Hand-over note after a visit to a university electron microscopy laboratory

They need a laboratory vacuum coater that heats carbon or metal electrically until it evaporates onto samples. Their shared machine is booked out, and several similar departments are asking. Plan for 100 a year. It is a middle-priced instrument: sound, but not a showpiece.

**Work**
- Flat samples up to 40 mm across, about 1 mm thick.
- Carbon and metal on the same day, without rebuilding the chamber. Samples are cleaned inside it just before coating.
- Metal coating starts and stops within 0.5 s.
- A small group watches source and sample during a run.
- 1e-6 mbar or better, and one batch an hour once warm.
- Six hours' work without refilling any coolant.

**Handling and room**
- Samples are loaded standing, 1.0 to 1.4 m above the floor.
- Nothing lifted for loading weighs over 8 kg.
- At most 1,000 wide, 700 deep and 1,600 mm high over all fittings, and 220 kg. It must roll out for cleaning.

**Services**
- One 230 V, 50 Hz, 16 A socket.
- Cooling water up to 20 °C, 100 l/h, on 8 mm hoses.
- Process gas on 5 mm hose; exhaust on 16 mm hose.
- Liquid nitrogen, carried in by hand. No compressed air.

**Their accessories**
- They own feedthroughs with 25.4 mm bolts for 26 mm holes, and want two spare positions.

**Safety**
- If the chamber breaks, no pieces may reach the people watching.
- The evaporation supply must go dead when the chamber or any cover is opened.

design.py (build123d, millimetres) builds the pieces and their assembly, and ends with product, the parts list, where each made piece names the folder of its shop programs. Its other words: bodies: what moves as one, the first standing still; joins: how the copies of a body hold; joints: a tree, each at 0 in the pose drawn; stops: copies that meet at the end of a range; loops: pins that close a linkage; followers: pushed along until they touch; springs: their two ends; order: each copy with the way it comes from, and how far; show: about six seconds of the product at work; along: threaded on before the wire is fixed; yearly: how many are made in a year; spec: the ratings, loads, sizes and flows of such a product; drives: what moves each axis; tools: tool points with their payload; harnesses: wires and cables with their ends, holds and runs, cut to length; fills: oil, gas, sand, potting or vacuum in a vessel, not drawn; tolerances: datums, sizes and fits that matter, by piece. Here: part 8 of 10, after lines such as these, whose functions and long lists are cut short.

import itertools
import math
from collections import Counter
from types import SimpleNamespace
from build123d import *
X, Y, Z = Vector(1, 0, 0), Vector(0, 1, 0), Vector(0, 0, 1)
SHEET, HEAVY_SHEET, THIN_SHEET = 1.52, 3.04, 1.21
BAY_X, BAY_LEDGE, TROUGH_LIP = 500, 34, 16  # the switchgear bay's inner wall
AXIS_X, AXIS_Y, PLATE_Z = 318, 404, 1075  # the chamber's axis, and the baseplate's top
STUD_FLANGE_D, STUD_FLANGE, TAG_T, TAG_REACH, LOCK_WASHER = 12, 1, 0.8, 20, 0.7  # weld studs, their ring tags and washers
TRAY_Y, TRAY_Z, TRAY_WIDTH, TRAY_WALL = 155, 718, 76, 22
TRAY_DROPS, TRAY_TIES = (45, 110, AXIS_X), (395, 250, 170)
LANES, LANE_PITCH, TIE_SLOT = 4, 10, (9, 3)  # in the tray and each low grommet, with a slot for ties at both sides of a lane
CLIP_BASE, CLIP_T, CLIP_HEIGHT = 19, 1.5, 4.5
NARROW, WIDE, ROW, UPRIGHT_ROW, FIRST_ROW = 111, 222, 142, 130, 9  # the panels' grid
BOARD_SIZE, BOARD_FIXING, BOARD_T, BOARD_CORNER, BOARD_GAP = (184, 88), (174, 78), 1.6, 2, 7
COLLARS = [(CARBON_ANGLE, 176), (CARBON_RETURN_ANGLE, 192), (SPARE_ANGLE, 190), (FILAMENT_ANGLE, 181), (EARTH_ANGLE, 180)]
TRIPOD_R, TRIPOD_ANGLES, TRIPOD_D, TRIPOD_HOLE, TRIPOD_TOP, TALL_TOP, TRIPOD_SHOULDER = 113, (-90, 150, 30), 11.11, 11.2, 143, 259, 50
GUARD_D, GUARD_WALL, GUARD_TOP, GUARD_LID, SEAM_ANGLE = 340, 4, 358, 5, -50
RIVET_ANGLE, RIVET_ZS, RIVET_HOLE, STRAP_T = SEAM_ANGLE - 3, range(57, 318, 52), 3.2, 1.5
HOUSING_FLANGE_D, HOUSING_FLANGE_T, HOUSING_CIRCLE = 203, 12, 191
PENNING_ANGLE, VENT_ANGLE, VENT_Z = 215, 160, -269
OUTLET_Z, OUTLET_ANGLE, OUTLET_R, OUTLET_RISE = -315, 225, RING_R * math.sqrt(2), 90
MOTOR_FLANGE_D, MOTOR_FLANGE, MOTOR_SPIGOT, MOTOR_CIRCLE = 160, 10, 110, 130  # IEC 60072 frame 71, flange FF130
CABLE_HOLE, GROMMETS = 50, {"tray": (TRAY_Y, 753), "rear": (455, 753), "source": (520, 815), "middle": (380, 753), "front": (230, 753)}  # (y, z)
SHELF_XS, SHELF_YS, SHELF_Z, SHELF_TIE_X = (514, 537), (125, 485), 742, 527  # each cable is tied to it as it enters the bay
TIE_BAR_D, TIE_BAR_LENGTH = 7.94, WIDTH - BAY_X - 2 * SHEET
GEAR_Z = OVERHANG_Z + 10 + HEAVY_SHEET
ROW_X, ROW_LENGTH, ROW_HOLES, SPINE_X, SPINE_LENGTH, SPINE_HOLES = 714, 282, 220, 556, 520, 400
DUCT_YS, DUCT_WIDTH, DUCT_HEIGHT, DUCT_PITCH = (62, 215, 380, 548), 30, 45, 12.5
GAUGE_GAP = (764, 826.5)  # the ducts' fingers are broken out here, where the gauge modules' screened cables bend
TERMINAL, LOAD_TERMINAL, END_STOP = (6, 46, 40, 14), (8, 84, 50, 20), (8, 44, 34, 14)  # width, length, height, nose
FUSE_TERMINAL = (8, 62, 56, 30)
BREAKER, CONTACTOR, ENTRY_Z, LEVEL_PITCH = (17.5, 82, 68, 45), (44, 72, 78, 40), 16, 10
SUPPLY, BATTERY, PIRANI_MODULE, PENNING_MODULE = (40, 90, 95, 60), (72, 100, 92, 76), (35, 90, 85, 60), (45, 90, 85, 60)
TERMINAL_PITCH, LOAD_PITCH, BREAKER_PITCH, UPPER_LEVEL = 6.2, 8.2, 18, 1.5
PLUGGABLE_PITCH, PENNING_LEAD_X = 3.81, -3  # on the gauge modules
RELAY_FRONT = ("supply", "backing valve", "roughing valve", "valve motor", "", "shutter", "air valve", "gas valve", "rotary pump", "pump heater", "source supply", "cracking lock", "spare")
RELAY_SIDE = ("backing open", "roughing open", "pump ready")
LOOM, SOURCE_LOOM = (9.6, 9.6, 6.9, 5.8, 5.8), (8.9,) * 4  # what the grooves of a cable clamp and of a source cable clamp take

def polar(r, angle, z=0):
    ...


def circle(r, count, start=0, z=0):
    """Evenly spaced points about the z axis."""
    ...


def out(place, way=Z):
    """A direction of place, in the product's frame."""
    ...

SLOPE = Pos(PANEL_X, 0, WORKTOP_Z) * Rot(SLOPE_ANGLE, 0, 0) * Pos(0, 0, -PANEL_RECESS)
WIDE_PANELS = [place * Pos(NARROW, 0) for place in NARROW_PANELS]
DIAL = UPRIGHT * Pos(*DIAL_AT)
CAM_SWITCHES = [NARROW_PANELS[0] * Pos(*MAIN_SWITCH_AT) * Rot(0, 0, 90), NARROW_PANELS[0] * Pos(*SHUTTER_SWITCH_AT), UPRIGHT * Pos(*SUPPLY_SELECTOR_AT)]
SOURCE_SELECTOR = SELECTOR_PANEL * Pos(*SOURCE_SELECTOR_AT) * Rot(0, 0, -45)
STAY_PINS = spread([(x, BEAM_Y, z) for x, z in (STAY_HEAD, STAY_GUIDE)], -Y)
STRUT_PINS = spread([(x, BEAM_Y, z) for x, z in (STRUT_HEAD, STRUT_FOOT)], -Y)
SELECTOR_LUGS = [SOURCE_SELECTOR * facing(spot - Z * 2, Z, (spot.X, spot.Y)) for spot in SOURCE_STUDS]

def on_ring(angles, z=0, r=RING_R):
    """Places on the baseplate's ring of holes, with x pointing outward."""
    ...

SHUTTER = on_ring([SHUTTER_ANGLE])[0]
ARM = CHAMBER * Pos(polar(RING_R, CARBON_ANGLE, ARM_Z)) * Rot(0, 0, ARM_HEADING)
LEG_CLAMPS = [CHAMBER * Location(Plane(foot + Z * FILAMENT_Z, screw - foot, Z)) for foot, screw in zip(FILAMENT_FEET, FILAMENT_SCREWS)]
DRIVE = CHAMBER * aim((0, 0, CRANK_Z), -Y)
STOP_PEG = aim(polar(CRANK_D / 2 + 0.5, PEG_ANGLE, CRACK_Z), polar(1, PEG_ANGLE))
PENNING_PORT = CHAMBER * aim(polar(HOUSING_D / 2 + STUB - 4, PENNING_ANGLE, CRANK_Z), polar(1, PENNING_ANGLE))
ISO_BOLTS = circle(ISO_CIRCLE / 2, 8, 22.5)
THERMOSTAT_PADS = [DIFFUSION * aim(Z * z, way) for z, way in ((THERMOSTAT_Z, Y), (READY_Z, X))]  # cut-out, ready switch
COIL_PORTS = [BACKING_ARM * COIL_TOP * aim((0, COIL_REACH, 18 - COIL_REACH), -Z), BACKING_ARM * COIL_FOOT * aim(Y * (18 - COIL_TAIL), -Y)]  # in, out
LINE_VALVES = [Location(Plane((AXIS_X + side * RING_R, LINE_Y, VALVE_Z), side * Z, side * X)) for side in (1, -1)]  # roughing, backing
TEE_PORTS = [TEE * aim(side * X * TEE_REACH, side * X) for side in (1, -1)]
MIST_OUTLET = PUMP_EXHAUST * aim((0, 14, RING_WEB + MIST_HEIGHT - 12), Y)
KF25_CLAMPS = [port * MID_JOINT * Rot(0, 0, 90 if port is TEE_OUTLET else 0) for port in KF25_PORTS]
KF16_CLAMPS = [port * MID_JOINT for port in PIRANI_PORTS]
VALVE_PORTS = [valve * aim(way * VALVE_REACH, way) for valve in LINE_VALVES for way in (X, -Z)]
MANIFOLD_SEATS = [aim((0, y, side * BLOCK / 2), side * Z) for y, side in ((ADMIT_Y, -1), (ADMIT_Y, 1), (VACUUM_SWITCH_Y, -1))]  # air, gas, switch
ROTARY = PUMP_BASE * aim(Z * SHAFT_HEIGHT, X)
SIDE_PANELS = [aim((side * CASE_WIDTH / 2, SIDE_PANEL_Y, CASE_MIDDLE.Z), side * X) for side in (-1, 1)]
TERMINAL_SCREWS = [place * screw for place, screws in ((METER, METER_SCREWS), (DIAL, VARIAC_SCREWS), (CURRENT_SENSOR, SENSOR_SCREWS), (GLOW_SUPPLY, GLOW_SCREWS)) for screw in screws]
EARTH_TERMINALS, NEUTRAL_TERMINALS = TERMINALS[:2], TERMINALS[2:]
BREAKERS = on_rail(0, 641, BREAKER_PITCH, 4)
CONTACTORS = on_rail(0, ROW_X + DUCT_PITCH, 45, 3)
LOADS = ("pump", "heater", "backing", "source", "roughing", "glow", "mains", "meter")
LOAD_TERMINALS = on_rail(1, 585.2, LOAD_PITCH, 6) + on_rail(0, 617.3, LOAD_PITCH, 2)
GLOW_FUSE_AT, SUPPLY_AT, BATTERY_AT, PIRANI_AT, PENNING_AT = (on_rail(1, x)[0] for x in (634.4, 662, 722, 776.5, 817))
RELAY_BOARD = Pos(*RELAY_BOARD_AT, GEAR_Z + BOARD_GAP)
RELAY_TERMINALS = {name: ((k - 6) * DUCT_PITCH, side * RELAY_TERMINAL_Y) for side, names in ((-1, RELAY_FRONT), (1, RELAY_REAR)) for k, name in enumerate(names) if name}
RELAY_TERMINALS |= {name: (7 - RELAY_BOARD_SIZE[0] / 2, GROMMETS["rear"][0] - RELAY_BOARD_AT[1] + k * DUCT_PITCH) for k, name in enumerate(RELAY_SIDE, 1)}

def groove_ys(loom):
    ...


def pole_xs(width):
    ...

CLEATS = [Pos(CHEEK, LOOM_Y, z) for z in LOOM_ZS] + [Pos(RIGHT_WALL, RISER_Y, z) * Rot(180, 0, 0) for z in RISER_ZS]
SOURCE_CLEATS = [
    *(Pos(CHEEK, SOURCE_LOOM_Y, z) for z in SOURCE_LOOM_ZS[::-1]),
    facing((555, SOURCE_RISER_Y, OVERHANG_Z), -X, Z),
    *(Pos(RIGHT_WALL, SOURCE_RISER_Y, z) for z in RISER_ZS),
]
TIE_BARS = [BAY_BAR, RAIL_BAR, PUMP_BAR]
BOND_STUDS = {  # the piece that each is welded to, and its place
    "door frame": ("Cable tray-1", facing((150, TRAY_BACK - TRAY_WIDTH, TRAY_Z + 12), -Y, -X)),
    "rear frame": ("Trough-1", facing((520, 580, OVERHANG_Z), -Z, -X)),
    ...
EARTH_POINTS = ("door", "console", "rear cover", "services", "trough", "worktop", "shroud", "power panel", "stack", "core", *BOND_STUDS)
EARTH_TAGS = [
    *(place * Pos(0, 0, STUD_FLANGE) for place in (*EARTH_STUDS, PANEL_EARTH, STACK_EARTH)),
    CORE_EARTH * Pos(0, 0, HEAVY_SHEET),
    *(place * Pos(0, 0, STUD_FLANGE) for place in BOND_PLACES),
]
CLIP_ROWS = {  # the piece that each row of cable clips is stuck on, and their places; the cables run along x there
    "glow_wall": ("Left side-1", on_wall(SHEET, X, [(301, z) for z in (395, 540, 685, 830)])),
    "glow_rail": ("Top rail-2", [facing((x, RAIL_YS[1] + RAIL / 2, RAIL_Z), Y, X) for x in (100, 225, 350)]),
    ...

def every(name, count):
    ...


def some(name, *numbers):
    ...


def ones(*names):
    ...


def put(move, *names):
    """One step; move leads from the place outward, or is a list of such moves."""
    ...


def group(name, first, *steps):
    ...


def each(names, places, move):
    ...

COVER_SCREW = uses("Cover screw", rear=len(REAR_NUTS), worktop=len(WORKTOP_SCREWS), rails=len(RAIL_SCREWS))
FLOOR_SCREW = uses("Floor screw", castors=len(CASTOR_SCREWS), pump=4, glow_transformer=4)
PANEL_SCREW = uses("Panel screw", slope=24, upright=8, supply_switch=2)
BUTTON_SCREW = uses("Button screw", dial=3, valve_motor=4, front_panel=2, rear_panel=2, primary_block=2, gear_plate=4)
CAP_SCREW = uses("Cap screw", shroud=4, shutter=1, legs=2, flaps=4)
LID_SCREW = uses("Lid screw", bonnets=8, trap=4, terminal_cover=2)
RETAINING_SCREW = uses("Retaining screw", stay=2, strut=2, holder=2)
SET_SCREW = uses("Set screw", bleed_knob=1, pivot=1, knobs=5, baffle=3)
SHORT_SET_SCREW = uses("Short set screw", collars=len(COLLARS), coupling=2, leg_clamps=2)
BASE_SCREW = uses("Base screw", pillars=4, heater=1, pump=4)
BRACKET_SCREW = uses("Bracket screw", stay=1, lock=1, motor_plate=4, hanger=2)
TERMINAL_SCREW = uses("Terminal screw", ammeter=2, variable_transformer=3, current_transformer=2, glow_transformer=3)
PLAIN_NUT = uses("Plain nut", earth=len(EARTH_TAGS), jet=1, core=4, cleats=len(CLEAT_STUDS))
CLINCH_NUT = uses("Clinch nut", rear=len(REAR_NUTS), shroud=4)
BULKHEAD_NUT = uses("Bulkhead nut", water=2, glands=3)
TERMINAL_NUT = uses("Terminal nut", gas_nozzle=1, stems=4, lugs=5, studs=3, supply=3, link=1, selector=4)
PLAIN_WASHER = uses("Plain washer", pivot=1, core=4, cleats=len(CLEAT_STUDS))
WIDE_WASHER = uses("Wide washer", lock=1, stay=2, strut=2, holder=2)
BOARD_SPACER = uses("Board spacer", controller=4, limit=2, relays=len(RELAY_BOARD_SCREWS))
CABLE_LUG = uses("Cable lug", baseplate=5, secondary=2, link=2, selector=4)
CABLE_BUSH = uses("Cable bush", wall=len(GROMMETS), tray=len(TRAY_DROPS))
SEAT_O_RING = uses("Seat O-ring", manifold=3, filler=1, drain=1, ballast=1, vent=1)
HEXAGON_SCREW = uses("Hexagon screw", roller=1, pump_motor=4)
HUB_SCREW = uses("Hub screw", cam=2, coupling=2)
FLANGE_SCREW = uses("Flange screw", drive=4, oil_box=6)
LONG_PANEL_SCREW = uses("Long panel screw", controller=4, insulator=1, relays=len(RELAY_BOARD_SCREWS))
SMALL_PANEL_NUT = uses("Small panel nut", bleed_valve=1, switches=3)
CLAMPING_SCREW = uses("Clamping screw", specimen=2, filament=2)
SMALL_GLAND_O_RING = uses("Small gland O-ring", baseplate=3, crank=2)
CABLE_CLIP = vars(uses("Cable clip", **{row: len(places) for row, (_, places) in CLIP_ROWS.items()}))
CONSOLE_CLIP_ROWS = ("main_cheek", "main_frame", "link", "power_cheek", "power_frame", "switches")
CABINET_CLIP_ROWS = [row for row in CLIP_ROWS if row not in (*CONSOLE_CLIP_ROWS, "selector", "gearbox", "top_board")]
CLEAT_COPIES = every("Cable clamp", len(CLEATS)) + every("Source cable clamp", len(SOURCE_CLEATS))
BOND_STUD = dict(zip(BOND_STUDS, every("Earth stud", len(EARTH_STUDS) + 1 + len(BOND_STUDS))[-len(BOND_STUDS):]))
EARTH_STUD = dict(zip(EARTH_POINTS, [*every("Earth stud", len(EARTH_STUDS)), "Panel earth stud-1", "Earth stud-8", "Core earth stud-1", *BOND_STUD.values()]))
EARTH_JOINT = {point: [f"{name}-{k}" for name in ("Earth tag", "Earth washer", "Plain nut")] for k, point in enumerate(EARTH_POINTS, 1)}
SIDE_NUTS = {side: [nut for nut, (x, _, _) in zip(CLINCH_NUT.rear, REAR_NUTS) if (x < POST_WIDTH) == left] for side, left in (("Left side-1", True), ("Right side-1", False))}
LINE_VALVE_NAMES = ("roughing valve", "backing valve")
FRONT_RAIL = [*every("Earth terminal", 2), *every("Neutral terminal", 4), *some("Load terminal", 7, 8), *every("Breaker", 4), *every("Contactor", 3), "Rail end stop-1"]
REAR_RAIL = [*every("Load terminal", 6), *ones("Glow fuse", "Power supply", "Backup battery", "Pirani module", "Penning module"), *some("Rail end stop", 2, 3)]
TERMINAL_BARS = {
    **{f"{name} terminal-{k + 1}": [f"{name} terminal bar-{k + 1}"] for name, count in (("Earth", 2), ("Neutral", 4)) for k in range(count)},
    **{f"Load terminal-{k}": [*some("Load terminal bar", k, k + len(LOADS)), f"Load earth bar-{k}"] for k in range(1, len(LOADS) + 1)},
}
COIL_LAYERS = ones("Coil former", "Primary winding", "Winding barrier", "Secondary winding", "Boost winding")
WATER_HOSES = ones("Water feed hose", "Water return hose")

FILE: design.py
SLOPE_OUT = out(SLOPE)
HATCH = (WIDE_PANELS[2] * Pos(WIDE / 2, ROW / 2, -70)).position  # under the upper blanking panel, which goes on last


def flange_seal(k, way, size="KF25"):
    """The centring ring and its O-ring go onto a port."""
    return [put(way, f"{size} ring-{k}"), put(way, f"{size} O-ring-{k}")]


def flange_clamp(k, size="KF25", then=(), reach=24):
    """The clamp's halves close from both sides."""
    place = (KF25_CLAMPS if size == "KF25" else KF16_CLAMPS)[k - 1]
    return [put([out(place, side * Y * reach), *then], f"{size} {half}-{k}") for side, half in ((-1, "clamp jaw"), (1, "clamp"))]


def earth_steps(point, move):
    return [put(move, name) for name in EARTH_JOINT[point]]


def clip_steps(*rows, reach=60):
    return [step for row in rows for step in each(CABLE_CLIP[row], CLIP_ROWS[row][1], Z * reach)]

def by_hatch(place, first):
    """The way from a place in the hung console out through its hatch."""
    rest = HATCH - place.position - first
    return [first, Z * rest.Z, Vector(rest.X, rest.Y), SLOPE_OUT * 150]


def line_valve_steps(k):
    up = out(LINE_VALVES[k - 1])
    return [
        group(f"poppet {k}", f"Poppet-{k}", put(-up * 10, f"Poppet O-ring-{k}")),
        group(
            f"bonnet {k}", f"Valve bonnet-{k}",
            put(-up * 10, f"Bonnet O-ring-{k}"),
            put(up * 10, f"Wide seat O-ring-{k}"),
        ),
        group(
            LINE_VALVE_NAMES[k - 1], f"Line valve body-{k}",
            *each(some("Valve stub", 2 * k - 1, 2 * k), VALVE_PORTS[2 * k - 2:], Z * 10),
            *(put(up * 40, name) for name in (f"@poppet {k}", f"Poppet spring-{k}", f"@bonnet {k}")),
            put(up * 20, *LID_SCREW.bonnets[4 * k - 4:4 * k]),
            put(up * 40, f"Valve solenoid-{k}", f"Valve plunger-{k}"),
        ),
    ]


def cleat_steps(clamp, move):
    k = CLEAT_COPIES.index(clamp)
    return [put(move, clamp), *(put(move, *parts.cleats[2 * k:2 * k + 2]) for parts in (PLAIN_WASHER, PLAIN_NUT))]


CABINET_STEPS = [
    {"put": ["Floor-1"]},
    put(-Z * 80, *every("Floor rail", 2)),
    group("left side", "Left side-1", put(-Y * 10, *SIDE_NUTS["Left side-1"])),
    group("right side", "Right side-1", put(-Y * 10, *SIDE_NUTS["Right side-1"]), put(-X * 50, "Switch bracket-1", *some("Cleat stud", 5, 6, 7, 8, 15, 16, 17, 18))),
    put([-X * 60], "@left side"),
    put([X * 60], "@right side"),
    put(-Y * 30, "Pivot block-1"),
    put(X * 50, "Cable tray-1"),
    put(Z * 220, "Trough-1"),
    put([-X * 20, Z * 30], "Hinge bar-1"),
    put(Y * 20, "Trough beam-1"),
    put(Y * 40, "Tie bar-1"),
    put([X * 25, Z * 50], "Tie shelf-1"),
    put(Y * 20, "Trough back-1"),
    put(Z * 50, "Stay pin-2", "Strut pin-2"),
    put(X * 50, "Earth stud-5"),
    put(-X * 50, *some("Cleat stud", 1, 2, 11, 12)),
    put(-Z * 50, *some("Cleat stud", 13, 14), BOND_STUD["rear frame"]),
    put(-Y * 50, BOND_STUD["door frame"]),
    group("fascia", "Fascia-1", put(Y * 30, "Pivot block-2")),
    put(-Y * 40, "@fascia"),
    put(Z * 30, *every("Top rail", 4)),
    put(-Z * 30, "Tie bar-2"),
    put(Z * 30, *(BOND_STUD[point] for point in ("floor", "worktop rail", "shroud rail"))),
    put(-Z * 15, *every("Gear plate standoff", 4)),
    *(put(-Z * 80, f"Castor fork-{k}", f"Castor wheel-{k}") for k in range(1, 5)),
    put(-Z * 12, *FLOOR_SCREW.castors),
    put(X * 35, "Gas nozzle-1", "Side plug-1"),
    put(-X * 35, *TERMINAL_NUT.gas_nozzle),
    put(-Y * 35, "Door switch-1", *every("Door buffer", 2)),
    put(Y * 50, "Door switch-2"),
    put(Z * 35, "Console switch-1", *every("Console buffer", 2)),
    *clip_steps(*CABINET_CLIP_ROWS),
]

BASEPLATE_STEPS = [
    *(group(f"leadthrough {k}", f"Small gland-{k}", *(put(Z * 200, f"{name}-{k}") for name in ("Glow insulator", "Glow pin", "Pin cap", "Glow shield"))) for k in (1, 2)),
    group("leadthrough 3", "Small gland-3", *(put(Z * 90, name) for name in ("Sensor insulator-1", "Sensor pin-1", "Pin cap-3"))),
    group(
        "baseplate", "Baseplate-1",
        put(Z * 60, "Port neck-1"),
        put(-Z * 20, "Flange stub-2", BOND_STUD["baseplate"]),
        put(Z * 10, *every("Gland ring", 9), *every("Small gland ring", 3)),
        put(Z * 10, *every("Gland O-ring", 9), *SMALL_GLAND_O_RING.baseplate),
        put(Z * 60, "Earth electrode-1", "Shutter gland-1", *every("Blanking plug", 3), *every("Leadthrough body", 4)),
        *(put(Z * 60, f"@leadthrough {k}") for k in (1, 2, 3)),
        put(-Z * 45, *BULKHEAD_NUT.glands, *every("Gland washer", 8)),
        put(-Z * 45, *every("Gland nut", 9)[:-1]),
        put([-Z * 20, out(SHUTTER, X * 60)], "Solenoid bracket-1"),
        put([-Z * 18, out(SHUTTER, -X * 45)], "Gland nut-9"),
        put(Z * 10, "Shutter thrust washer-1"),
        group("shutter shaft", "Shutter shaft-1", put(-Z * 45, "Shutter O-ring-1"), put(-Z * 35, "Shutter O-ring-2")),
        put(Z * 85, "@shutter shaft"),
        put(-Z * 45, "Shutter coupling-1"),
        put(Z * 10, *every("Insulator O-ring", 4)),
        put(Z * 50, *every("Leadthrough insulator", 4)),
        put(Z * 10, *every("Stem O-ring", 4)),
        put(Z * 110, *every("Leadthrough stem", 4)),
        put(-Z * 35, *every("Leadthrough bush", 4)),
        put(-Z * 30, *every("Stem spring washer", 4)),
        put(-Z * 30, *TERMINAL_NUT.stems),
        put(-Z * 20, *every("Pillar", 4)),
    ),
    put(Z * 120, "@baseplate"),
    put(-Z * 50, *BASE_SCREW.pillars),
]

STACK_STEPS = [
    group("reservoir", "Reservoir shell-1", put(-Z * 10, "Reservoir lid-1"), put(Z * 10, "Reservoir lid-2")),
    group("bridge", "Valve bridge-1", put(-Z * 20, "Stem guide-1"), put(Z * 20, "Housing flange-1"), put(-Z * 20, "Guide bush-1"), put(Z * 25, "Guide bush-2")),
    group("crank", "Crankshaft-1", put(-Y * 65, SMALL_GLAND_O_RING.crank[0]), put(-Y * 50, SMALL_GLAND_O_RING.crank[1]),
          put(Y * 10, "Roller inner-1", "Roller outer-1"), put(Y * 30, *HEXAGON_SCREW.roller)),
    group("valve drive", "Drive housing-1", put(Y * 20, "Crank bush-1"), put(Y * 90, "Drive O-ring-1"), put(Y * 130, "@crank"), put(-Y * 35, "Crank bearing outer-1", "Crank bearing inner-1")),
    group("valve motor", "Motor plate-1", put(-Y * 25, "Valve motor-1", "Valve motor shaft-1"),
          put(Y * 20, *BUTTON_SCREW.valve_motor, *every("Limit switch", 2), *every("Limit plunger", 2)), put(Y * 20, *every("Limit switch screw", 4), *BOARD_SPACER.limit),
          put(Y * 20, "Limit switch-3", "Limit plunger-3"), put(Y * 20, *some("Limit switch screw", 5, 6)),
          put(X * 25, "Cracking solenoid-1", "Cracking bolt-1"), put([-X * 19, Y * 30], "Panel nut-2"), *clip_steps("gearbox")),
    group("valve cam", "Valve cam-1", put(out(DRIVE * STOP_PEG) * 15, "Stop peg-1")),
    group(
        "valve housing", "Housing tube-1",
        put(-Z * 150, "@reservoir"),
        put(-X * 50, "Filler tube-1"),
        put(polar(50, VENT_ANGLE), "Vent tube-1"),
        put(-Y * 30, "Drive port-1"),
        put(out(PENNING_PORT) * 20, "Flange stub-1"),
        put(-Z * 20, "Trap flange-1"),
        *(put(Z * 55, name) for name in every("Flange bolt", 8)),
        put(Z * 140, "Trap shield-1"),
        put(Z * 140, "@bridge"),
        {"put": every("Lagging", 2), "in_place": "threaded"},
        put(Z * 210, "Valve stem-1"),
        put([-Z * 12, Y * 28, Z * 250], "Valve yoke-1"),
        put(Z * 20, "Valve O-ring-1"),
        put(-Y * 125, "@valve drive"),
        put(-Y * 25, "Bearing plate-1"),
        put(-Y * 25, *FLANGE_SCREW.drive),
        put(-Y * 25, "@valve cam"),
        put(-Y * 25, *every("Motor standoff", 4)),
        put(-Y * 25, "@valve motor"),
        put(-Y * 45, *BRACKET_SCREW.motor_plate),
        put(-X * 50, *HUB_SCREW.cam),
        *flange_seal(1, out(PENNING_PORT) * 10),
        put(out(PENNING_PORT) * 15, "Penning gauge-1"),
        *flange_clamp(1, reach=45),
    ),
    put([-Z * 175, Y * 450], "@valve housing"),
    *(put([-Z * 82, spot * 0.3], name) for name, spot in zip(every("Housing screw", 8), circle(HOUSING_CIRCLE / 2, 8, 22.5))),
    put([-Z * 25, polar(330, 225)], "Shutter solenoid-1", "Shutter solenoid shaft-1"),  # it reaches under the housing's flange
    *(put([Z * 10, out(SHUTTER, Y * 15 * side)], name) for name, side in zip(every("Solenoid screw", 2), (1, -1))),
    put(out(SHUTTER, X * 35), *SHORT_SET_SCREW.coupling),
    put(Z * 20, "Shim washer-2"),
    group("valve disc", "Valve disc-1", put(-Z * 20, "Valve O-ring-2")),
    put(Z * 160, "@valve disc"),
]

LINE_STEPS = [
    group(
        "chamber manifold", "Chamber manifold-1",
        *(put(Z * 10, name) for name in ("Down pipe-1", "Bellows-1", "Flange stub-3")),
        *(put(-Z * 10, name) for name in ("Roughing pipe-1", "Bellows-2", "Flange stub-4")),
        put(-Y * 10, "Gauge stub-1"),
        *each(SEAT_O_RING.manifold, MANIFOLD_SEATS, Z * 10),
        *each(ones("Air admit valve", "Gas admit valve", "Vacuum switch"), MANIFOLD_SEATS, Z * 15),
        *flange_seal(1, -Y * 10, "KF16"), put(-Y * 15, "Pirani gauge-1"), *flange_clamp(1, "KF16"),
        *flange_seal(2, Z * 10),
    ),
    put([-Z * 20, X * 15, -Z * 40, Y * 70, -Z * 290, -Y * 520], "@chamber manifold"),
    *flange_clamp(2),
    put(-Z * 150, *every("Manifold spacer", 2)),
    put(X * 100, *every("Manifold screw", 2)),
    *line_valve_steps(1),
    *line_valve_steps(2),
    group(
        "backing manifold", "Backing manifold-1",
        *each(every("Long flange stub", 2), TEE_PORTS, Z * 10), put(-Z * 10, "Flange stub-5"), put(-Y * 10, "Gauge stub-2"),
        *flange_seal(4, X * 10), put(X * 20, "@roughing valve"), *flange_clamp(4),
        *flange_seal(5, -X * 10), put(-X * 20, "@backing valve"), *flange_clamp(5),
        *flange_seal(7, -Z * 10), put(-Z * 10, "Flexible coupling-1"), *flange_clamp(7),
        *flange_seal(3, Z * 10),
    ),
    group(
        "diffusion pump", "Pump body-1",
        put(Z * 370, "Cooling coil-1"),
        *each(every("Thermostat pad", 2), THERMOSTAT_PADS, Z * 20),
        put(Z * 20, "Pump flange-1"),
        put(-Z * 20, "Boiler base-1"),
        *(put(polar(60, OUTLET_ANGLE), name) for name in ones("Condenser sleeve", "Backing arm")),
        *(put(Z * 30, name) for name in every("Arm baffle", 2)),
        put(Z * 10, "Flange stub-6"),
        put(-Z * 20, "Earth stud-8", "Tie bar-3"),
        *each(ones("Pump thermostat", "Ready switch"), THERMOSTAT_PADS, Z * 20),
        *(put(-Z * 50, name) for name in ones("Pump heater", "Heater cover") + BASE_SCREW.heater),
        put(Y * 10, "Grommet-3"),
        *(put(Z * 380, name) for name in ones("Jet tie rod", "Lower chimney", "Middle chimney", "Upper chimney", "Jet cap") + PLAIN_NUT.jet),
        *(put(Z * 10, name) for name in ones("Pump centring ring", "Pump O-ring", "Pump outer ring")),
        *flange_seal(6, Z * 10), put([Z * 6, -Y * 100], "@backing manifold"), *flange_clamp(6),
        put([-Z * 1, -Y * 80], "Manifold hanger-1"),
        put(-Y * 20, *BRACKET_SCREW.hanger),
    ),
    put([-Z * 40, Y * 400], "@diffusion pump"),
    *(put([-Z * 18, X * math.copysign(30, spot.X)], name) for name, spot in zip(every("Flange nut", 8), ISO_BOLTS)),
    *flange_clamp(3, then=[X * 70]),
    *flange_seal(2, -Y * 10, "KF16"), put(-Y * 15, "Pirani gauge-2"), *flange_clamp(2, "KF16"),
]

ROTARY_STEPS = [
    group("basket", "Trap basket-1", put(-Z * 15, "Basket filter-1")),
    group("trap lid", "Trap lid-1", put(-Z * 10, "Trap O-ring-1")),
    group(
        "foreline trap", "Trap body-1",
        put(Y * 15, "Flange stub-9"), put(-Z * 10, "Trap base-1"), put(-Z * 10, "Flange stub-10"), put(Z * 10, "Trap collar-1"),
        put(Z * 130, "@basket"), put(Z * 15, "@trap lid"), put(Z * 20, *LID_SCREW.trap),
    ),
    *(group(f"pump port {k}", f"Port boss-{k}", put(Z * 10, f"Flange stub-{6 + k}")) for k in (1, 2)),
    group("front plate", "Front plate-1", put(X * 25, *every("Front dowel", 2))),
    group("middle plate", "Middle plate-1", put(X * 30, *every("Rear dowel", 2))),
    group("first rotor", "First rotor-1", put(-Z * 30, "First vane-2"), put(Z * 45, *some("Vane spring", 1, 2)), put(Z * 30, "First vane-1")),
    group("second rotor", "Second rotor-1", put(-Z * 30, "Second vane-2"), put(Z * 45, "Vane spring-3"), put(Z * 30, "Second vane-1")),
    {"group": "pump motor", "steps": [{"put": ones("Pump motor", "Pump motor shaft")}, put(X * 30, "Coupling hub-2"), put(-Y * 20, HUB_SCREW.coupling[1]), put(X * 20, "Coupling spider-1")]},
    group(
        "rotary pump", "Pump housing-1",
        put(X * 10, *ones("Shaft seal", "Ballast O-ring"), "Wide seat O-ring-3"),
        *(put(X * 140, name) for name in ("@front plate", "First stator-1", "@first rotor", "@middle plate", "Second stator-1", "@second rotor", "End plate-1")),
        put(X * 175, *every("Cartridge screw", 4)),
        *(put(Z * 15, *parts) for parts in (every("Exhaust flap", 2), every("Flap stop", 2), CAP_SCREW.flaps)),
        *(put(X * 170, name) for name in ones("Oil box gasket", "Oil box")),
        put(X * 170, *FLANGE_SCREW.oil_box, "Gland O-ring-10", *SEAT_O_RING.drain),
        put(X * 15, "Sight glass-1", "Oil plug-2"),
        put(Z * 70, "Suck-back disc-1", *every("Port O-ring", 2), *SEAT_O_RING.filler, *SEAT_O_RING.ballast),
        *(put(Z * 15, name) for name in ("@pump port 1", "@pump port 2", "Oil plug-1", "Ballast valve-1")),
        put(-X * 70, "Coupling hub-1"),
        put(-Y * 75, HUB_SCREW.coupling[0]),
        put(-X * 50, "@pump motor"),
        put(Z * 110, "Lifting bracket-1"),
        *(put([-X * 28, out(ROTARY, spot)], name) for name, spot in zip(HEXAGON_SCREW.pump_motor, circle(MOTOR_CIRCLE / 2, 4, 45))),
        *each(every("Pump side panel", 2), [ROTARY * side for side in SIDE_PANELS], Z * 10),
        put(-Y * 15, *BUTTON_SCREW.front_panel), put(Y * 15, *BUTTON_SCREW.rear_panel),
        put(Y * 10, *SEAT_O_RING.vent), put(Y * 15, "Pump vent valve-1"),
        put(-Z * 20, "Pump base-1"),
        put(-Z * 25, *BASE_SCREW.pump),
        *flange_seal(10, Z * 10), put(Z * 10, "@foreline trap"), *flange_clamp(10),
        *flange_seal(11, Z * 10), put(Z * 10, "Mist filter-1"), *flange_clamp(11),
        *flange_seal(9, Y * 10),
    ),
    *flange_seal(8, -Z * 10),
    group("foreline", "Foreline elbow-1", put(-Y * 10, "Flange stub-12"), put(Z * 10, "Bellows-3"), put(Z * 10, "Flange stub-11")),
    put(-Z * 20, "@foreline"),
    *flange_clamp(8),
    put(Z * 15, *every("Pump isolator", 4)),
    put([-Y * 6, Z * 5, -Y * 270], "@rotary pump"),
    put(Z * 40, *FLOOR_SCREW.pump[:2]),
    put(Z * 40, *FLOOR_SCREW.pump[2:]),
    *flange_clamp(9, then=[X * 150]),
]

ELECTRIC_STEPS = [
    group(
        "terminal board", "Terminal board-1",
        put(-Z * 30, *every("Terminal stud", 3)),
        put(Z * 25, "Primary block-1", *every("Primary pin", 2), *TERMINAL_NUT.studs),
        put(Z * 25, "Link bar-1", *BUTTON_SCREW.primary_block),
        put(Z * 25, TERMINAL_NUT.supply[0]),
        put(Y * 70, "Current transformer-1"),
        put(Z * 10, *TERMINAL_SCREW.current_transformer),
        *clip_steps("top_board"),
    ),
    group("core frame", "Core frame-2", put(-Z * 15, "Core earth stud-1")),
    group(
        "coil", "Coil former-1",
        *({"put": [name], "in_place": "wound"} for name in COIL_LAYERS[1:]),  # on the winder, each layer tight on the one beneath
        put(-Y * 90, "Core E-1"), put(Y * 20, "Core I-1"), put(-Z * 30, "Core frame-1"), put(Z * 30, "@core frame"),
    ),
    put([Z * 10, -X * 30], *every("Core spacer", 4)),
    put([Z * 30, -X * 30, Y * 230], "@coil"),
    put(Z * 40, *every("Core spacer", 8)[4:]),
    put([Z * 15, -X * 30, Y * 230], "@terminal board"),
    put([Z * 170, Y * 230], *every("Core stud", 4)),
    *(put([Z * 50, Y * 230], *parts.core) for parts in (PLAIN_WASHER, PLAIN_NUT)),
    put([Z * 10, Y * 210], "Glow transformer-1"),
    put(Z * 15, *FLOOR_SCREW.glow_transformer),
    put(X * 10, *TERMINAL_SCREW.glow_transformer),
    put([X * 9, Z * 60, X * 35], *CABLE_BUSH.wall),
    put([Z * 35, X * 30], *CABLE_BUSH.tray),
    put([Z * 20, -X * 3 - Y * 9, Z * 190], "Gear plate-1"),
    put([Z * 10, -Y * 6, Z * 90], "Spine duct-1", *every("Cable duct", 4)),
    put(Z * 20, *BUTTON_SCREW.gear_plate, *every("DIN rail", 2), *BOARD_SPACER.relays),
    put(Z * 50, "Relay board-1", *COVER_SCREW.rails),
    put(Z * 20, *LONG_PANEL_SCREW.relays),
    *(put(Z * 20, *(copy for name in (FRONT_RAIL + REAR_RAIL)[k::2] for copy in (name, *TERMINAL_BARS.get(name, ())))) for k in (0, 1)),
    put(Z * 20, "Neutral bridge-1"),
    put([-Y * 7, Z * 70], "Breaker busbar-1", "Busbar sleeve-1"),
    *earth_steps("trough", [X * 50, Z * 150]),
    *earth_steps("stack", -Z * 20),
    *earth_steps("core", [Z * 12, X * 20, Z * 70, -X * 60]),
    *earth_steps("baseplate", -Z * 20),  # the cabinet's harnesses are laid here
    put(X * 15, "Terminal cover-1"),
    put(X * 20, *LID_SCREW.terminal_cover),
    put([Z * 8, -Y * 5, Z * 60], "Spine cover-1", *every("Duct cover", 4)),
    *cleat_steps("Cable clamp-1", [-X * 30, Z * 150]),
    *(step for clamp in some("Cable clamp", 3, 4) for step in cleat_steps(clamp, -X * 60)),
    put(-Z * 30, "Terminal stud-4"),
    put(Z * 30, *CABLE_LUG.secondary, CABLE_LUG.link[0]),
    put(Z * 30, CABLE_LUG.link[1]),
    put(Z * 30, *TERMINAL_NUT.supply[1:], *TERMINAL_NUT.link),
    *(put([-Z * 25, -X * 28] if k == 3 else -Z * 25, name) for names in (CABLE_LUG.baseplate, TERMINAL_NUT.lugs) for k, name in enumerate(names)),  # and here the source cables
    *cleat_steps("Source cable clamp-2", [-X * 140, Z * 100]),
    *cleat_steps("Source cable clamp-3", -Z * 25),
    *(step for clamp in some("Source cable clamp", 4, 5) for step in cleat_steps(clamp, -X * 60)),
]

COVER_STEPS = [
    group(
        "door", "Door-1",
        put(Y * 25, "Earth stud-1", *every("Door bush", 2)),
        put(-Z * 20, "Door stay stud-1"),
        put(-Y * 55, "Lock body-1", "Lock spindle-1"),
        *(put(Y * 55, name) for name in ("Large panel nut-2", "Lock cam-1", *WIDE_WASHER.lock, *BRACKET_SCREW.lock)),
        *earth_steps("door", Y * 55),
        *(put(Z * 20, name) for name in ones("Door stay", "Shim washer", "Stay bush", "Door stay nut")),
    ),
    *earth_steps("door frame", -Y * 30),
    put(-Y * 20, *PLAIN_WASHER.pivot),
    put([-X * 14, -Y * 160], "@door"),
    put(-Y * 20, "Pivot spacer-1"),
    put(-Z * 40, "Pivot pin-1"),
    put([Z * 40, X * 60, Y * 45], "Pivot pin-2"),
    put(X * 15, *SET_SCREW.pivot),
    put(Z * 20, "Stay bush-2"),
    put(Z * 20, *BRACKET_SCREW.stay),
    group("worktop", "Worktop-1", put(Z * 15, "Earth stud-6"), *earth_steps("worktop", Z * 15), put(Z * 15, *every("Grommet", 2))),
    put(Z * 320, "@worktop"),
    put(Z * 30, "Filler cup-1", "Vent cowl-1"),
    group("left bracket", "Left shroud bracket-1", put(-Z * 10, *CLINCH_NUT.shroud[:2])),
    group("right bracket", "Right shroud bracket-1", put(-Z * 10, *CLINCH_NUT.shroud[2:])),
    put(Y * 100, "@left bracket"),
    put(Y * 100, "@right bracket"),
    put(Z * 15, *COVER_SCREW.worktop),
    *earth_steps("worktop rail", [Z * 15, -Y * 60]),
    *earth_steps("shroud rail", [Z * 15, -Y * 60]),
    group("shroud", "Shroud-1", put(-Z * 120, *every("Shroud cheek", 2)), put(Y * 15, "Earth stud-7"), *earth_steps("shroud", Y * 15), put(Y * 25, "Bleed valve-1", "Bleed spindle-1"),
          put(-Y * 20, *SMALL_PANEL_NUT.bleed_valve, "Shroud plug-1"), put(-Y * 20, "Bleed knob-1"), put(-Z * 25, *SET_SCREW.bleed_knob)),
    put(Z * 300, "@shroud"),
    put(Z * 15, "Mat-1", *CAP_SCREW.shroud),
    group(
        "services", "Services panel-1",
        put(-Y * 10, "Earth stud-4"),
        put(Y * 40, "Exhaust nozzle-1", "Mains inlet-1", *every("Water nozzle", 2)),
        put(-Y * 35, "Large panel nut-1", *BULKHEAD_NUT.water),
        *earth_steps("services", -Y * 25),
        put(-Y * 25, *some("Water hose clip", 3, 4), "Exhaust hose clip-2"),
    ),
    *earth_steps("floor", Z * 20),
    put(Y * 40, "@services"),
    *each(some("Water hose clip", 1, 2), COIL_PORTS, Z * 25),
    put(out(MIST_OUTLET, Z * 25), "Exhaust hose clip-1"),
    {"put": [*WATER_HOSES, "Exhaust hose-1"], "in_place": "threaded"},
    group("rear cover", "Rear cover-1", put(-Y * 15, "Earth stud-3"), *earth_steps("rear cover", -Y * 15)),
    *earth_steps("rear frame", -Z * 20),
    put(Y * 25, "@rear cover"),
    put(Y * 15, *COVER_SCREW.rear),
]

CONSOLE_STEPS = [
    group("controller board", "Controller board-1", put(SLOPE_OUT * 10, "Display-1")),
    group("controller", "Controller panel-1", put(SLOPE_OUT * 10, "Controller bezel-1"), put(SLOPE_OUT * 20, "Keypad-1", *every("Light pipe", 4)), put(SLOPE_OUT * 10, *every("Key", 8)),
          put(-SLOPE_OUT * 10, *BOARD_SPACER.controller), put(-SLOPE_OUT * 30, "@controller board"), put(-SLOPE_OUT * 20, *LONG_PANEL_SCREW.controller)),
    group(
        "console", "Console wrap-1",
        put(-X * 380, "Panel frame-1", "Console beam-1"),
        put(-X * 25, "Left console cheek-1"),
        put(X * 10, "Right console cheek-1"),
        put([-Y * 15, -Z * 190], "Stay pin-1", "Strut pin-1", "Earth stud-2"),
        put([X * 25, -Z * 60], "Latch tongue-1"),
        put([-X * 20, -Z * 30], "Hinge bar-2"),
        put([-X * 25, -Z * 220], *some("Cleat stud", 3, 4, 9, 10)),
        put([-X * 50, -Z * 260], BOND_STUD["cheek"]),
        *clip_steps(*CONSOLE_CLIP_ROWS, reach=40),
        *earth_steps("console", -Y * 15),
        group("power panel", "Power panel-1", put(Y * 15, "Panel earth stud-1"), *earth_steps("power panel", Y * 15)),
        put(-Y * 25, "@power panel"),
        put(-Y * 20, "Selector panel-1"),
        put(SLOPE_OUT * 30, "Switch panel-1", *every("Narrow blanking panel", 2), "Wide blanking panel-1"),
        put(SLOPE_OUT * 30, "@controller"),
        put(SLOPE_OUT * 12, *PANEL_SCREW.slope[:-4]),
        put(-Y * 12, *PANEL_SCREW.upright),
        {"group": "ammeter", "steps": [{"put": ones("Ammeter", "Ammeter pointer")}, put(Y * 10, *TERMINAL_SCREW.ammeter)]},
        put(-Y * 50, "@ammeter"),
        put(-Y * 10, "Ammeter bezel-1", "Ammeter window-1"),
        put(-Y * 50, "Fuse holder-1", "Trip button-1"),
        put(SLOPE_OUT * 30, "Reset button-1", *every("Panel lamp", 2)),
        *(put(out(place, -Z * 25), f"Cam switch-{k}", f"Cam switch spindle-{k}") for k, place in enumerate(CAM_SWITCHES, 1)),
        *clip_steps("selector"),
        put([Y * 50, -Z * 340], "Variable transformer-1", "Variable transformer spindle-1"),
        put(-Z * 10, *TERMINAL_SCREW.variable_transformer),
        put(Y * 30, "Console handle-1"),
        put([Y * 30, -Z * 320], "Source switch-1", "Source switch spindle-1"),
        put(-Y * 25, "Panel nut-1", *BUTTON_SCREW.dial, *PANEL_SCREW.supply_switch),
        *each(SMALL_PANEL_NUT.switches, CAM_SWITCHES, Z * 20),
        *each(every("Bar knob", 3), CAM_SWITCHES, Z * 20),
        group("dial", "Dial knob-1", put(Y * 10, "Dial skirt-1")),
        put(-Y * 25, "@dial"),
        put(-Y * 25, "Lever knob-1"),
        *each(SET_SCREW.knobs, [*CAM_SWITCHES, DIAL], -Y * 20),
        put(out(SOURCE_SELECTOR, -Y * 44), SET_SCREW.knobs[4]),
        *(put(-Y * 15, name) for name in ("Stay-1", WIDE_WASHER.stay[0], RETAINING_SCREW.stay[0])),
        put(-Y * 15, *ones("Gas strut tube", "Gas strut rod")),
        *(put(-Y * 15, name) for name in (WIDE_WASHER.strut[0], RETAINING_SCREW.strut[0])),
        put([-X * 15, -Z * 30], "Edge trim-2"),
    ),
    put([-X * 15, Z * 30], "Edge trim-1"),
    put([-Y * 10, Z * 155, -X * 15, Z * 70], "@console"),
    *(put(X * 15, f"Fixed hinge leaf-{k}", f"Moving hinge leaf-{k}") for k in (1, 2)),
    put(X * 20, *every("Hinge screw", 8)),
    *(put(by_hatch(STAY_PINS[1], -Y * 40), name) for name in (WIDE_WASHER.stay[1], RETAINING_SCREW.stay[1])),
    *(put(by_hatch(STRUT_PINS[1], -Y * 40), name) for name in (WIDE_WASHER.strut[1], RETAINING_SCREW.strut[1])),
    *earth_steps("cheek", by_hatch(BOND_STUDS["cheek"][1], -X * 20)),
    *(put(by_hatch(lug, Y * 25), name) for names in (CABLE_LUG.selector, TERMINAL_NUT.selector) for name, lug in zip(names, SELECTOR_LUGS)),  # the looms are led into the console here
    *cleat_steps("Cable clamp-2", by_hatch(CLEATS[1], -X * 110)),
    *cleat_steps("Source cable clamp-1", by_hatch(SOURCE_CLEATS[0], -X * 110)),
    put([SLOPE_OUT * 8, out(SLOPE, -Y * 40), SLOPE_OUT * 30], "Wide blanking panel-2"),
    put(SLOPE_OUT * 12, *PANEL_SCREW.slope[-4:]),
    put(Y * 20, "Console screw-1"),
]

CHAMBER_STEPS = [
    put(Z * 160, "Earth boss-1", *every("Tripod foot", 3), *every("Post socket", 5)),
    put(Z * 160, "Tall post-1", *every("Tripod post", 2), *every("Electrode post", 5)),
    group("baffle", "Baffle-1", *each(every("Baffle clamp", 3), on_ring(TRIPOD_ANGLES), X * 20)),
    put(Z * 220, "@baffle"),
    *each(SET_SCREW.baffle, on_ring(TRIPOD_ANGLES), X * 15),
    put(Z * 210, *every("Leg clamp", 2)),
    *each(SHORT_SET_SCREW.leg_clamps, LEG_CLAMPS, -X * 15),
    put(Z * 20, *every("Filament leg", 2)),
    put(Z * 20, "Filament-1", *CAP_SCREW.legs),
    put(Z * 20, *CLAMPING_SCREW.filament),
    put(Z * 200, "Shutter-1"),
    put(Z * 15, *CAP_SCREW.shutter),
    group("yoke", "Holder yoke-1", put(Y * 10, "Holder arm-1")),
    group("holder", "Tilt housing-1", put(Y * 20, "Tilt stop pin-1"), put(Y * 20, "@yoke"), *(put([Y * 12, Z * 30], name) for name in ("Wave washer-1", WIDE_WASHER.holder[0], RETAINING_SCREW.holder[0])),
          put(-Z * 15, "Holder thermistor-1"), put(Z * 45, "Work holder-1"), put(Z * 10, *every("Specimen clip", 2)), put(Z * 10, *CLAMPING_SCREW.specimen),
          *(put(-Z * 35, name) for name in ("Wave washer-2", WIDE_WASHER.holder[1], RETAINING_SCREW.holder[1]))),
    put(Z * 200, "@holder"),
    put(-Y * 15, "Tilt housing screw-1"),
    put(Z * 50, *every("Post collar", 5)),
    *each(SHORT_SET_SCREW.collars, on_ring([angle for angle, _ in COLLARS]), X * 15),
    group("carbon source", "Source arm-1", put(out(ARM, -X * 25), "Arm clamp-1"), put(Z * 25, "Thumb screw-1", "Cord spool-1"), put(out(ARM, X * 15), "Arm knob-1"),
          put(out(ARM, -Y * 15), "Source insulator-1"), put(out(ARM, Y * 25), *LONG_PANEL_SCREW.insulator), put(Z * 35, "Spool screw-1", *every("Cord pin", 2)),
          {"put": ["Carbon cord-1"], "in_place": "tied"}),
    put(Z * 90, "@carbon source"),
    put(out(ARM, -Y * 15), "Arm clamp screw-1"),
    put(Z * 20, "Post nut-1"),
    group("jar", "Bell jar-1", put(-Z * 15, "Jar gasket-1")),
    put(Z * 280, "@jar"),
    group("guard", "Guard wall-1", put(polar(10, SEAM_ANGLE), "Guard strap-1"), put(polar(15, RIVET_ANGLE), *every("Guard rivet", 6)), put(Z * 10, "Guard lid-1")),
    put(Z * 370, "@guard"),
]


# ---------------------------------------------------------------- wiring

FRONT, REAR = -1, 1
CLEATED = {copy: (place, LOOM if place in CLEATS else SOURCE_LOOM) for copy, place in zip(CLEAT_COPIES, CLEATS + SOURCE_CLEATS)}
DUCT_LANES = itertools.cycle(itertools.product(range(12, 40, 5), range(-6, 7, 3)))  # height and shift
# The steps after which harnesses are laid: in the open cabinet, on the console's bench, and into the hung console
WIRED, BENCH, HUNG = EARTH_JOINT["baseplate"][-1], "Edge trim-2", TERMINAL_NUT.selector[-1]


def stop(kind, name, at, way, entry, pins=()):
    """An end or a hold of a harness."""
    return SimpleNamespace(kind=kind, name=name, at=Vector(at), way=Vector(way), entry=entry, pins=[f"{name}.{pin}" for pin in pins], gate=None)


def end(name, on, by, place, spots, way=Z, count=1, **more):
    """A plug or terminal at a spot of place, or terminals at a list of spots; the wires leave along way."""
    if isinstance(spots, list):
        more["pins"] = {str(k): (place * Pos(*spot)).position for k, spot in enumerate(spots, 1)}
        at, count = sum(more["pins"].values(), Vector()) / len(spots), len(spots)
    else:
        at = (place * Pos(*spots)).position
    return stop("ends", name, at, out(place, way), {"on": on, "by": by, "at": at, "out": out(place, way), **more}, range(1, count + 1))


def joint(name, by, at, along, count=1, **more):
    """A splice, or the place where a cable's jacket ends."""
    return stop("ends", name, at, along, {"by": by, "at": Vector(at), "along": along, **more}, range(1, count + 1))


def strip(name, hold, reach, count=3, **more):
    return joint(name, "strip", hold.at + hold.way * reach, hold.way, count, **more)


def header(board, ref, count, at=(0, 0, 0), way=Z):
    return stop("ends", ref, at, way, {"board": board, "ref": ref}, range(1, count + 1))


def earth_tag(point):
    place = EARTH_TAGS[EARTH_POINTS.index(point)]
    return end(f"{point} earth", EARTH_STUD[point], "ring M6", place, (TAG_REACH, 0, 2), X, drawn=EARTH_JOINT[point][0])


def lug(name, on, copy, place):
    return end(name, on, "ring M8", place, (16, 0, -14), -Z, drawn=copy)


def ring(name, on, screw, way):
    """A ring tag under one of the terminal screws."""
    place = TERMINAL_SCREWS[every("Terminal screw", len(TERMINAL_SCREWS)).index(screw)]
    return end(name, on, "ring M4", Location(), place.position, way, row=out(place))


def hold(name, at, along, **entry):
    """With no entry, a loose breakout."""
    return stop("holds", name, at, along, {**entry, "at": Vector(at), "along": along})


def clips(row, d):
    """The ties round a bundle of that diameter on a row of cable clips."""
    places = CLIP_ROWS[row][1]
    return [hold(f"{row} clip {k}".replace("_", " "), (place * Pos(0, 0, CLIP_HEIGHT + d / 2)).position, out(place, X), tie=copy) for k, (copy, place) in enumerate(zip(CABLE_CLIP[row], places), 1)]


def groove(clamp, k):
    place, loom = CLEATED[clamp]
    return hold(f"{clamp} groove {k + 1}", (place * Pos(-loom[k] / 2, groove_ys(loom)[k])).position, out(place), by=clamp)


def lane_y(middle, lane):
    return middle + LANE_PITCH * (lane - (LANES - 1) / 2)


def shelf(grommet, lane, d):
    return hold("shelf", (SHELF_TIE_X, lane_y(GROMMETS[grommet][0], lane), SHELF_Z + d / 2), X, tie="Tie shelf-1")


def tray(k, lane, d):
    return hold(f"tray {k + 1}", (TRAY_TIES[k], lane_y(TRAY_Y, lane), TRAY_Z + SHEET + d / 2), X, tie="Cable tray-1")


def on_bar(k, along, side, d):
    """A tie so far along a tie bar, round a bundle that lies on that side of it."""
    way = out(TIE_BARS[k])
    return hold(f"bar {k + 1} at {along}", TIE_BARS[k].position + way * along + side * (TIE_BAR_D + d) / 2, way, tie=f"Tie bar-{k + 1}")


def later(step, *stops):
    for item in stops:
        item.entry["after"] = step
    return stops


def beside(item, x=None, y=None, z=None):
    """A stop's place, with some of its coordinates changed."""
    return Vector(*(old if new is None else new for old, new in zip(item.at, (x, y, z))))


def ahead(item, reach):
    return item.at + item.way * reach


def dressed(*via, **how):
    """Bent by hand along its corners, which give its length."""
    return {"via": via, "dressed": True, **how}


def slack(*via, **how):
    """Hangs by its cut lengths; between two stops in line it is straight."""
    items = [via[0]]
    for last, item in zip(via, via[1:]):
        in_line = isinstance(last, SimpleNamespace) and isinstance(item, SimpleNamespace)
        items += [math.ceil((item.at - last.at).length - 0.01), item] if in_line else [item]
    return {"via": items, **how}


def duct_gate(item, shift, wide):
    """The corners that lead from a stop into a duct, and that duct's y; the spine has none."""
    if item.gate:
        return item.gate
    if abs(item.way.X) > 0.5:
        return [beside(item, x=SPINE_X + 3 + shift)], None
    side = round(item.way.Y)
    row = min((y for y in DUCT_YS if side * (y - item.at.Y) > 0), key=lambda y: abs(y - item.at.Y))
    slot = ROW_X + DUCT_PITCH * max(-10, round((item.at.X - ROW_X) / DUCT_PITCH))
    x = item.at.X if GAUGE_GAP[0] < item.at.X < GAUGE_GAP[1] else min(max(item.at.X, slot - 1.5), slot + 1.5)
    jog = [beside(item, x, row - side * (DUCT_WIDTH / 2 + 1))] if abs(x - item.at.X) > 0.5 else []
    return [*jog, beside(item, x if jog else None, row + side * (10 if wide else abs(shift)))], row


def lying(corners):
    """The duct that takes most of a way; one that only crosses a duct is dressed."""
    spots = [a + (b - a) * (k / n) for a, b in zip(corners, corners[1:]) for n in [math.ceil((b - a).length / 3)] for k in range(n)]
    ducts = Counter(
        "Spine duct-1" if abs(spot.X - SPINE_X) < DUCT_WIDTH / 2 else "Cable duct-1"
        for spot in spots if abs(spot.X - SPINE_X) < DUCT_WIDTH / 2 or abs(spot.X - ROW_X) < ROW_LENGTH / 2 and any(abs(spot.Y - y) < DUCT_WIDTH / 2 for y in DUCT_YS)
    )
    (duct, share), = ducts.most_common(1)
    return {"in": duct} if share > len(spots) / 2 else {"dressed": True}


def ducted(start, finish, wide=False):
    """Through the nearest slots and along the next lane of the ducts; a thick wire or a cable takes the corners wide."""
    height, shift = next(DUCT_LANES)
    shift *= not wide
    (first, row), (last, far_row) = (duct_gate(item, shift, wide) for item in (start, finish))
    here, there = first[-1], last[-1]
    if row and row == far_row and start.way.dot(finish.way) < 0 and abs(here.X - there.X) < 20:  # straight across a duct
        corners = [*first[:-1], Vector(here.X, row, here.Z) - start.way * 8, Vector(there.X, row, there.Z) - finish.way * 8, *last[-2::-1]]
    elif row == far_row:
        corners = [*first, *([(here + there) / 2 + Z * (GEAR_Z + height - (here.Z + there.Z) / 2)] if (here - there).length > 80 else []), *last[::-1]]
    elif None in (row, far_row) and abs(here.Y - there.Y) < 20:  # straight across the spine
        middle = Vector(SPINE_X + DUCT_WIDTH / 2, (here if row else there).Y, (here.Z + there.Z) / 2)
        corners = [*first, middle, *last[-2::-1]] if row else [*first[:-1], middle, *last[::-1]]
    else:
        turns = [(y + math.copysign(6, y - other.Y) if wide else gate.Y) for y, gate, other in ((row, here, there), (far_row, there, here)) if y]
        corners = [*first, *(Vector(SPINE_X + 3 + shift, y, GEAR_Z + height) for y in turns), *last[::-1]]
    return {"via": [start, *corners, finish], **lying([start.at, *corners, finish.at])}


def gated(item, row, *corners):
    """A stop outside the ducts, with the corners that lead from it into the duct at that y, or into the spine."""
    item.gate = [Vector(corner) for corner in corners], row
    return item


def wires(starts, ends, size, *cores):
    """Each core is a net, a colour and its amps."""
    return [[net, a, b, f"{size} {colour}", amps] for a, b, (net, colour, amps) in zip(starts, ends, cores)]


def cable(kind, start, finish, *cores, skip=0, **more):
    """The cores go from pin to pin in turn, past so many pins at the finish."""
    listed = [[net, str(k), str(k + skip), colour, amps] for k, (net, colour, amps) in enumerate(cores, 1)]
    return {"kind": kind, "from": start.name, "to": finish.name, **({"cores": listed} if cores else {}), **more}


def twin(start, finish, first, second, amps, kind="2x0.5 cable", **more):
    """The nets of a 24 V load or contact, in a sheath that parts them from the mains wires."""
    return cable(kind, start, finish, (first, "red", amps), (second, "black", amps), **more)


def link(start, finish, size, *cores):
    """Wires from one terminal to another, by the ducts."""
    return [ducted(start, finish), *wires(start.pins, finish.pins, size, *cores)]


def bundle(*sizes):
    return 1.2 * math.hypot(*sizes)


def harness(name, after, *items):
    """Sorts runs, wires and cables, and lists the stops that the runs name."""
    runs = [item for item in items if isinstance(item, dict) and "via" in item]
    stops = [item for run in runs for item in run["via"] if isinstance(item, SimpleNamespace)]
    return {
        "name": name,
        "after": after,
        **{kind: {item.name: item.entry for item in stops if item.kind == kind} for kind in ("ends", "holds")},
        "runs": [{**run, "via": [getattr(item, "name", item) for item in run["via"]]} for run in runs],
        "wires": [item for item in items if isinstance(item, list)],
        "cables": [item for item in items if isinstance(item, dict) and "kind" in item],
    }


# The entries of the rail units, each a pole and a level
LEVELS = {"L": (0, 1), "N": (0, 0), "PE": (0, -1)}
POLES = {"L": (0, 0), "N": (1, 0), "PE": (0, UPPER_LEVEL), "A1": (0, UPPER_LEVEL), "A2": (2, UPPER_LEVEL), "+": (0, 0), "-": (1, 0), "out+": (3, 0), "out-": (4, 0)}
RAIL_UNITS = {
    **{name: (f"Load terminal-{k}", place, LOAD_TERMINAL, LEVELS) for k, (name, place) in enumerate(zip(LOADS, LOAD_TERMINALS), 1)},
    **{f"{tag}{k}": (f"{name}-{k}", place, size, entries) for tag, name, places, size, entries in (
        ("E", "Earth terminal", EARTH_TERMINALS, TERMINAL, {"PE": (0, 0)}), ("N", "Neutral terminal", NEUTRAL_TERMINALS, TERMINAL, LEVELS),
        ("Q", "Breaker", BREAKERS, BREAKER, POLES), ("K", "Contactor", CONTACTORS, CONTACTOR, POLES),
    ) for k, place in enumerate(places, 1)},
    "fuse": ("Glow fuse-1", GLOW_FUSE_AT, FUSE_TERMINAL, POLES),
    "supply": ("Power supply-1", SUPPLY_AT, SUPPLY, POLES),
    "battery": ("Backup battery-1", BATTERY_AT, BATTERY, POLES),
}
RELAY_REFS = (  # J1 onward
    "supply", "backing valve", "roughing valve", "shutter", "air valve", "gas valve", "rotary pump", "pump heater", "source supply", "cracking lock", "spare", "valve motor",
    "valve shut", "valve open", "vacuum switch", "door switch", "console switch", "backing open", "roughing open", "pump ready", "holder sensor", "Pirani", "Penning", "controller",
)
# Diameters
FINE, CONTROL, FLEX, MOTOR_FLEX, SUPPLY_FLEX, METER_CABLE, GAUGE_CABLE, SENSOR_CABLE, COAX, GLOW_CABLE = 1.45, 1.72, 5.7, 6.3, LOOM[0], LOOM[2], 4.8, 4.7, 3.2, 6
TWIN, HOT_TWIN, HEAVY = 5, 4.2, SOURCE_LOOM[0]
EARTH = ("PE", "green-yellow", 0)
# Amps without end
MAINS_AMPS, PUMP_AMPS, HEATER_AMPS, SOURCE_AMPS, GLOW_AMPS, SUPPLY_AMPS, CONTROL_AMPS, METER_AMPS = 13, 3.5, 3.7, 4, 0.7, 0.7, 5, 5
FILAMENT_AMPS, CARBON_AMPS, COIL_AMPS, MOTOR_AMPS, SIGNAL_AMPS = 90, 30, 0.13, 0.63, 0.02


def poles(name, side, *labels):
    """Ferrules in the entries of a rail unit."""
    copy, place, size, entries = RAIL_UNITS[name]
    spots = [(pole_xs(size[0])[pole], side * size[1] / 2, ENTRY_Z + level * LEVEL_PITCH) for pole, level in map(entries.get, labels)]
    return end(" ".join((name, "front" if side == FRONT else "rear", *labels)), copy, "ferrule", place, spots if len(spots) > 1 else spots[0], Y * side)


def relay(name, count=2):
    way = -X if name in RELAY_SIDE else Y * (FRONT if name in RELAY_FRONT else REAR)
    return header("Relay board-1", f"J{RELAY_REFS.index(name) + 1}", count, RELAY_BOARD.position + Vector(*RELAY_TERMINALS[name], BOARD_T + 5), way)


def module(name, copy, place, side, count, level=0):
    spot = (0, side * PIRANI_MODULE[1] / 2, ENTRY_Z + level * LEVEL_PITCH)
    return end(name, copy, f"pluggable {PLUGGABLE_PITCH} {count}", place, spot, Y * side, count, row=X, keyed="coding pins and sleeve markers")


def switched(net, amps, colour="red"):
    """The two wires of a 24 V load."""
    return (net, colour, amps), ("GND", "black", amps)


def three_cores(live, neutral, amps):
    return (live, "brown", amps), (neutral, "blue", amps), EARTH


def feeder(load, tie, mm2, cores):
    """The jacket of a mains cable ends behind its tie on the shelf; its cores go on to a load terminal."""
    jacket = strip("bay jacket", tie, 12)
    return jacket, [*link(poles(load, REAR, "L", "N", "PE"), jacket, f"{mm2} mm2", *cores), slack(jacket, tie)]


def down_riser(tie, k, length=None):
    """From the shelf through the grommet, under the trough, and down the right side by a groove of its two clamps; a thick cable takes its own curve."""
    upper, lower = (groove(clamp, k) for clamp in some("Cable clamp", 3, 4))
    if length:
        return [tie, length, beside(tie, x=468, z=720), beside(tie, x=505, z=680), beside(upper, x=595, z=660), upper, lower]
    return [tie, beside(tie, x=465), beside(tie, x=465, z=685), beside(upper, z=685), upper, lower]


def along_tray(tie, lane, d, count):
    """From the shelf to so many ties of the tray, and over the grommet between them."""
    first, *rest = (tray(k, lane, d) for k in range(count))
    return [tie, beside(tie, x=BAY_X - 10), beside(first, x=TRAY_TIES[0] + 30), first, *([beside(first, x=AXIS_X, z=first.at.Z + 4)] if rest else []), *rest]
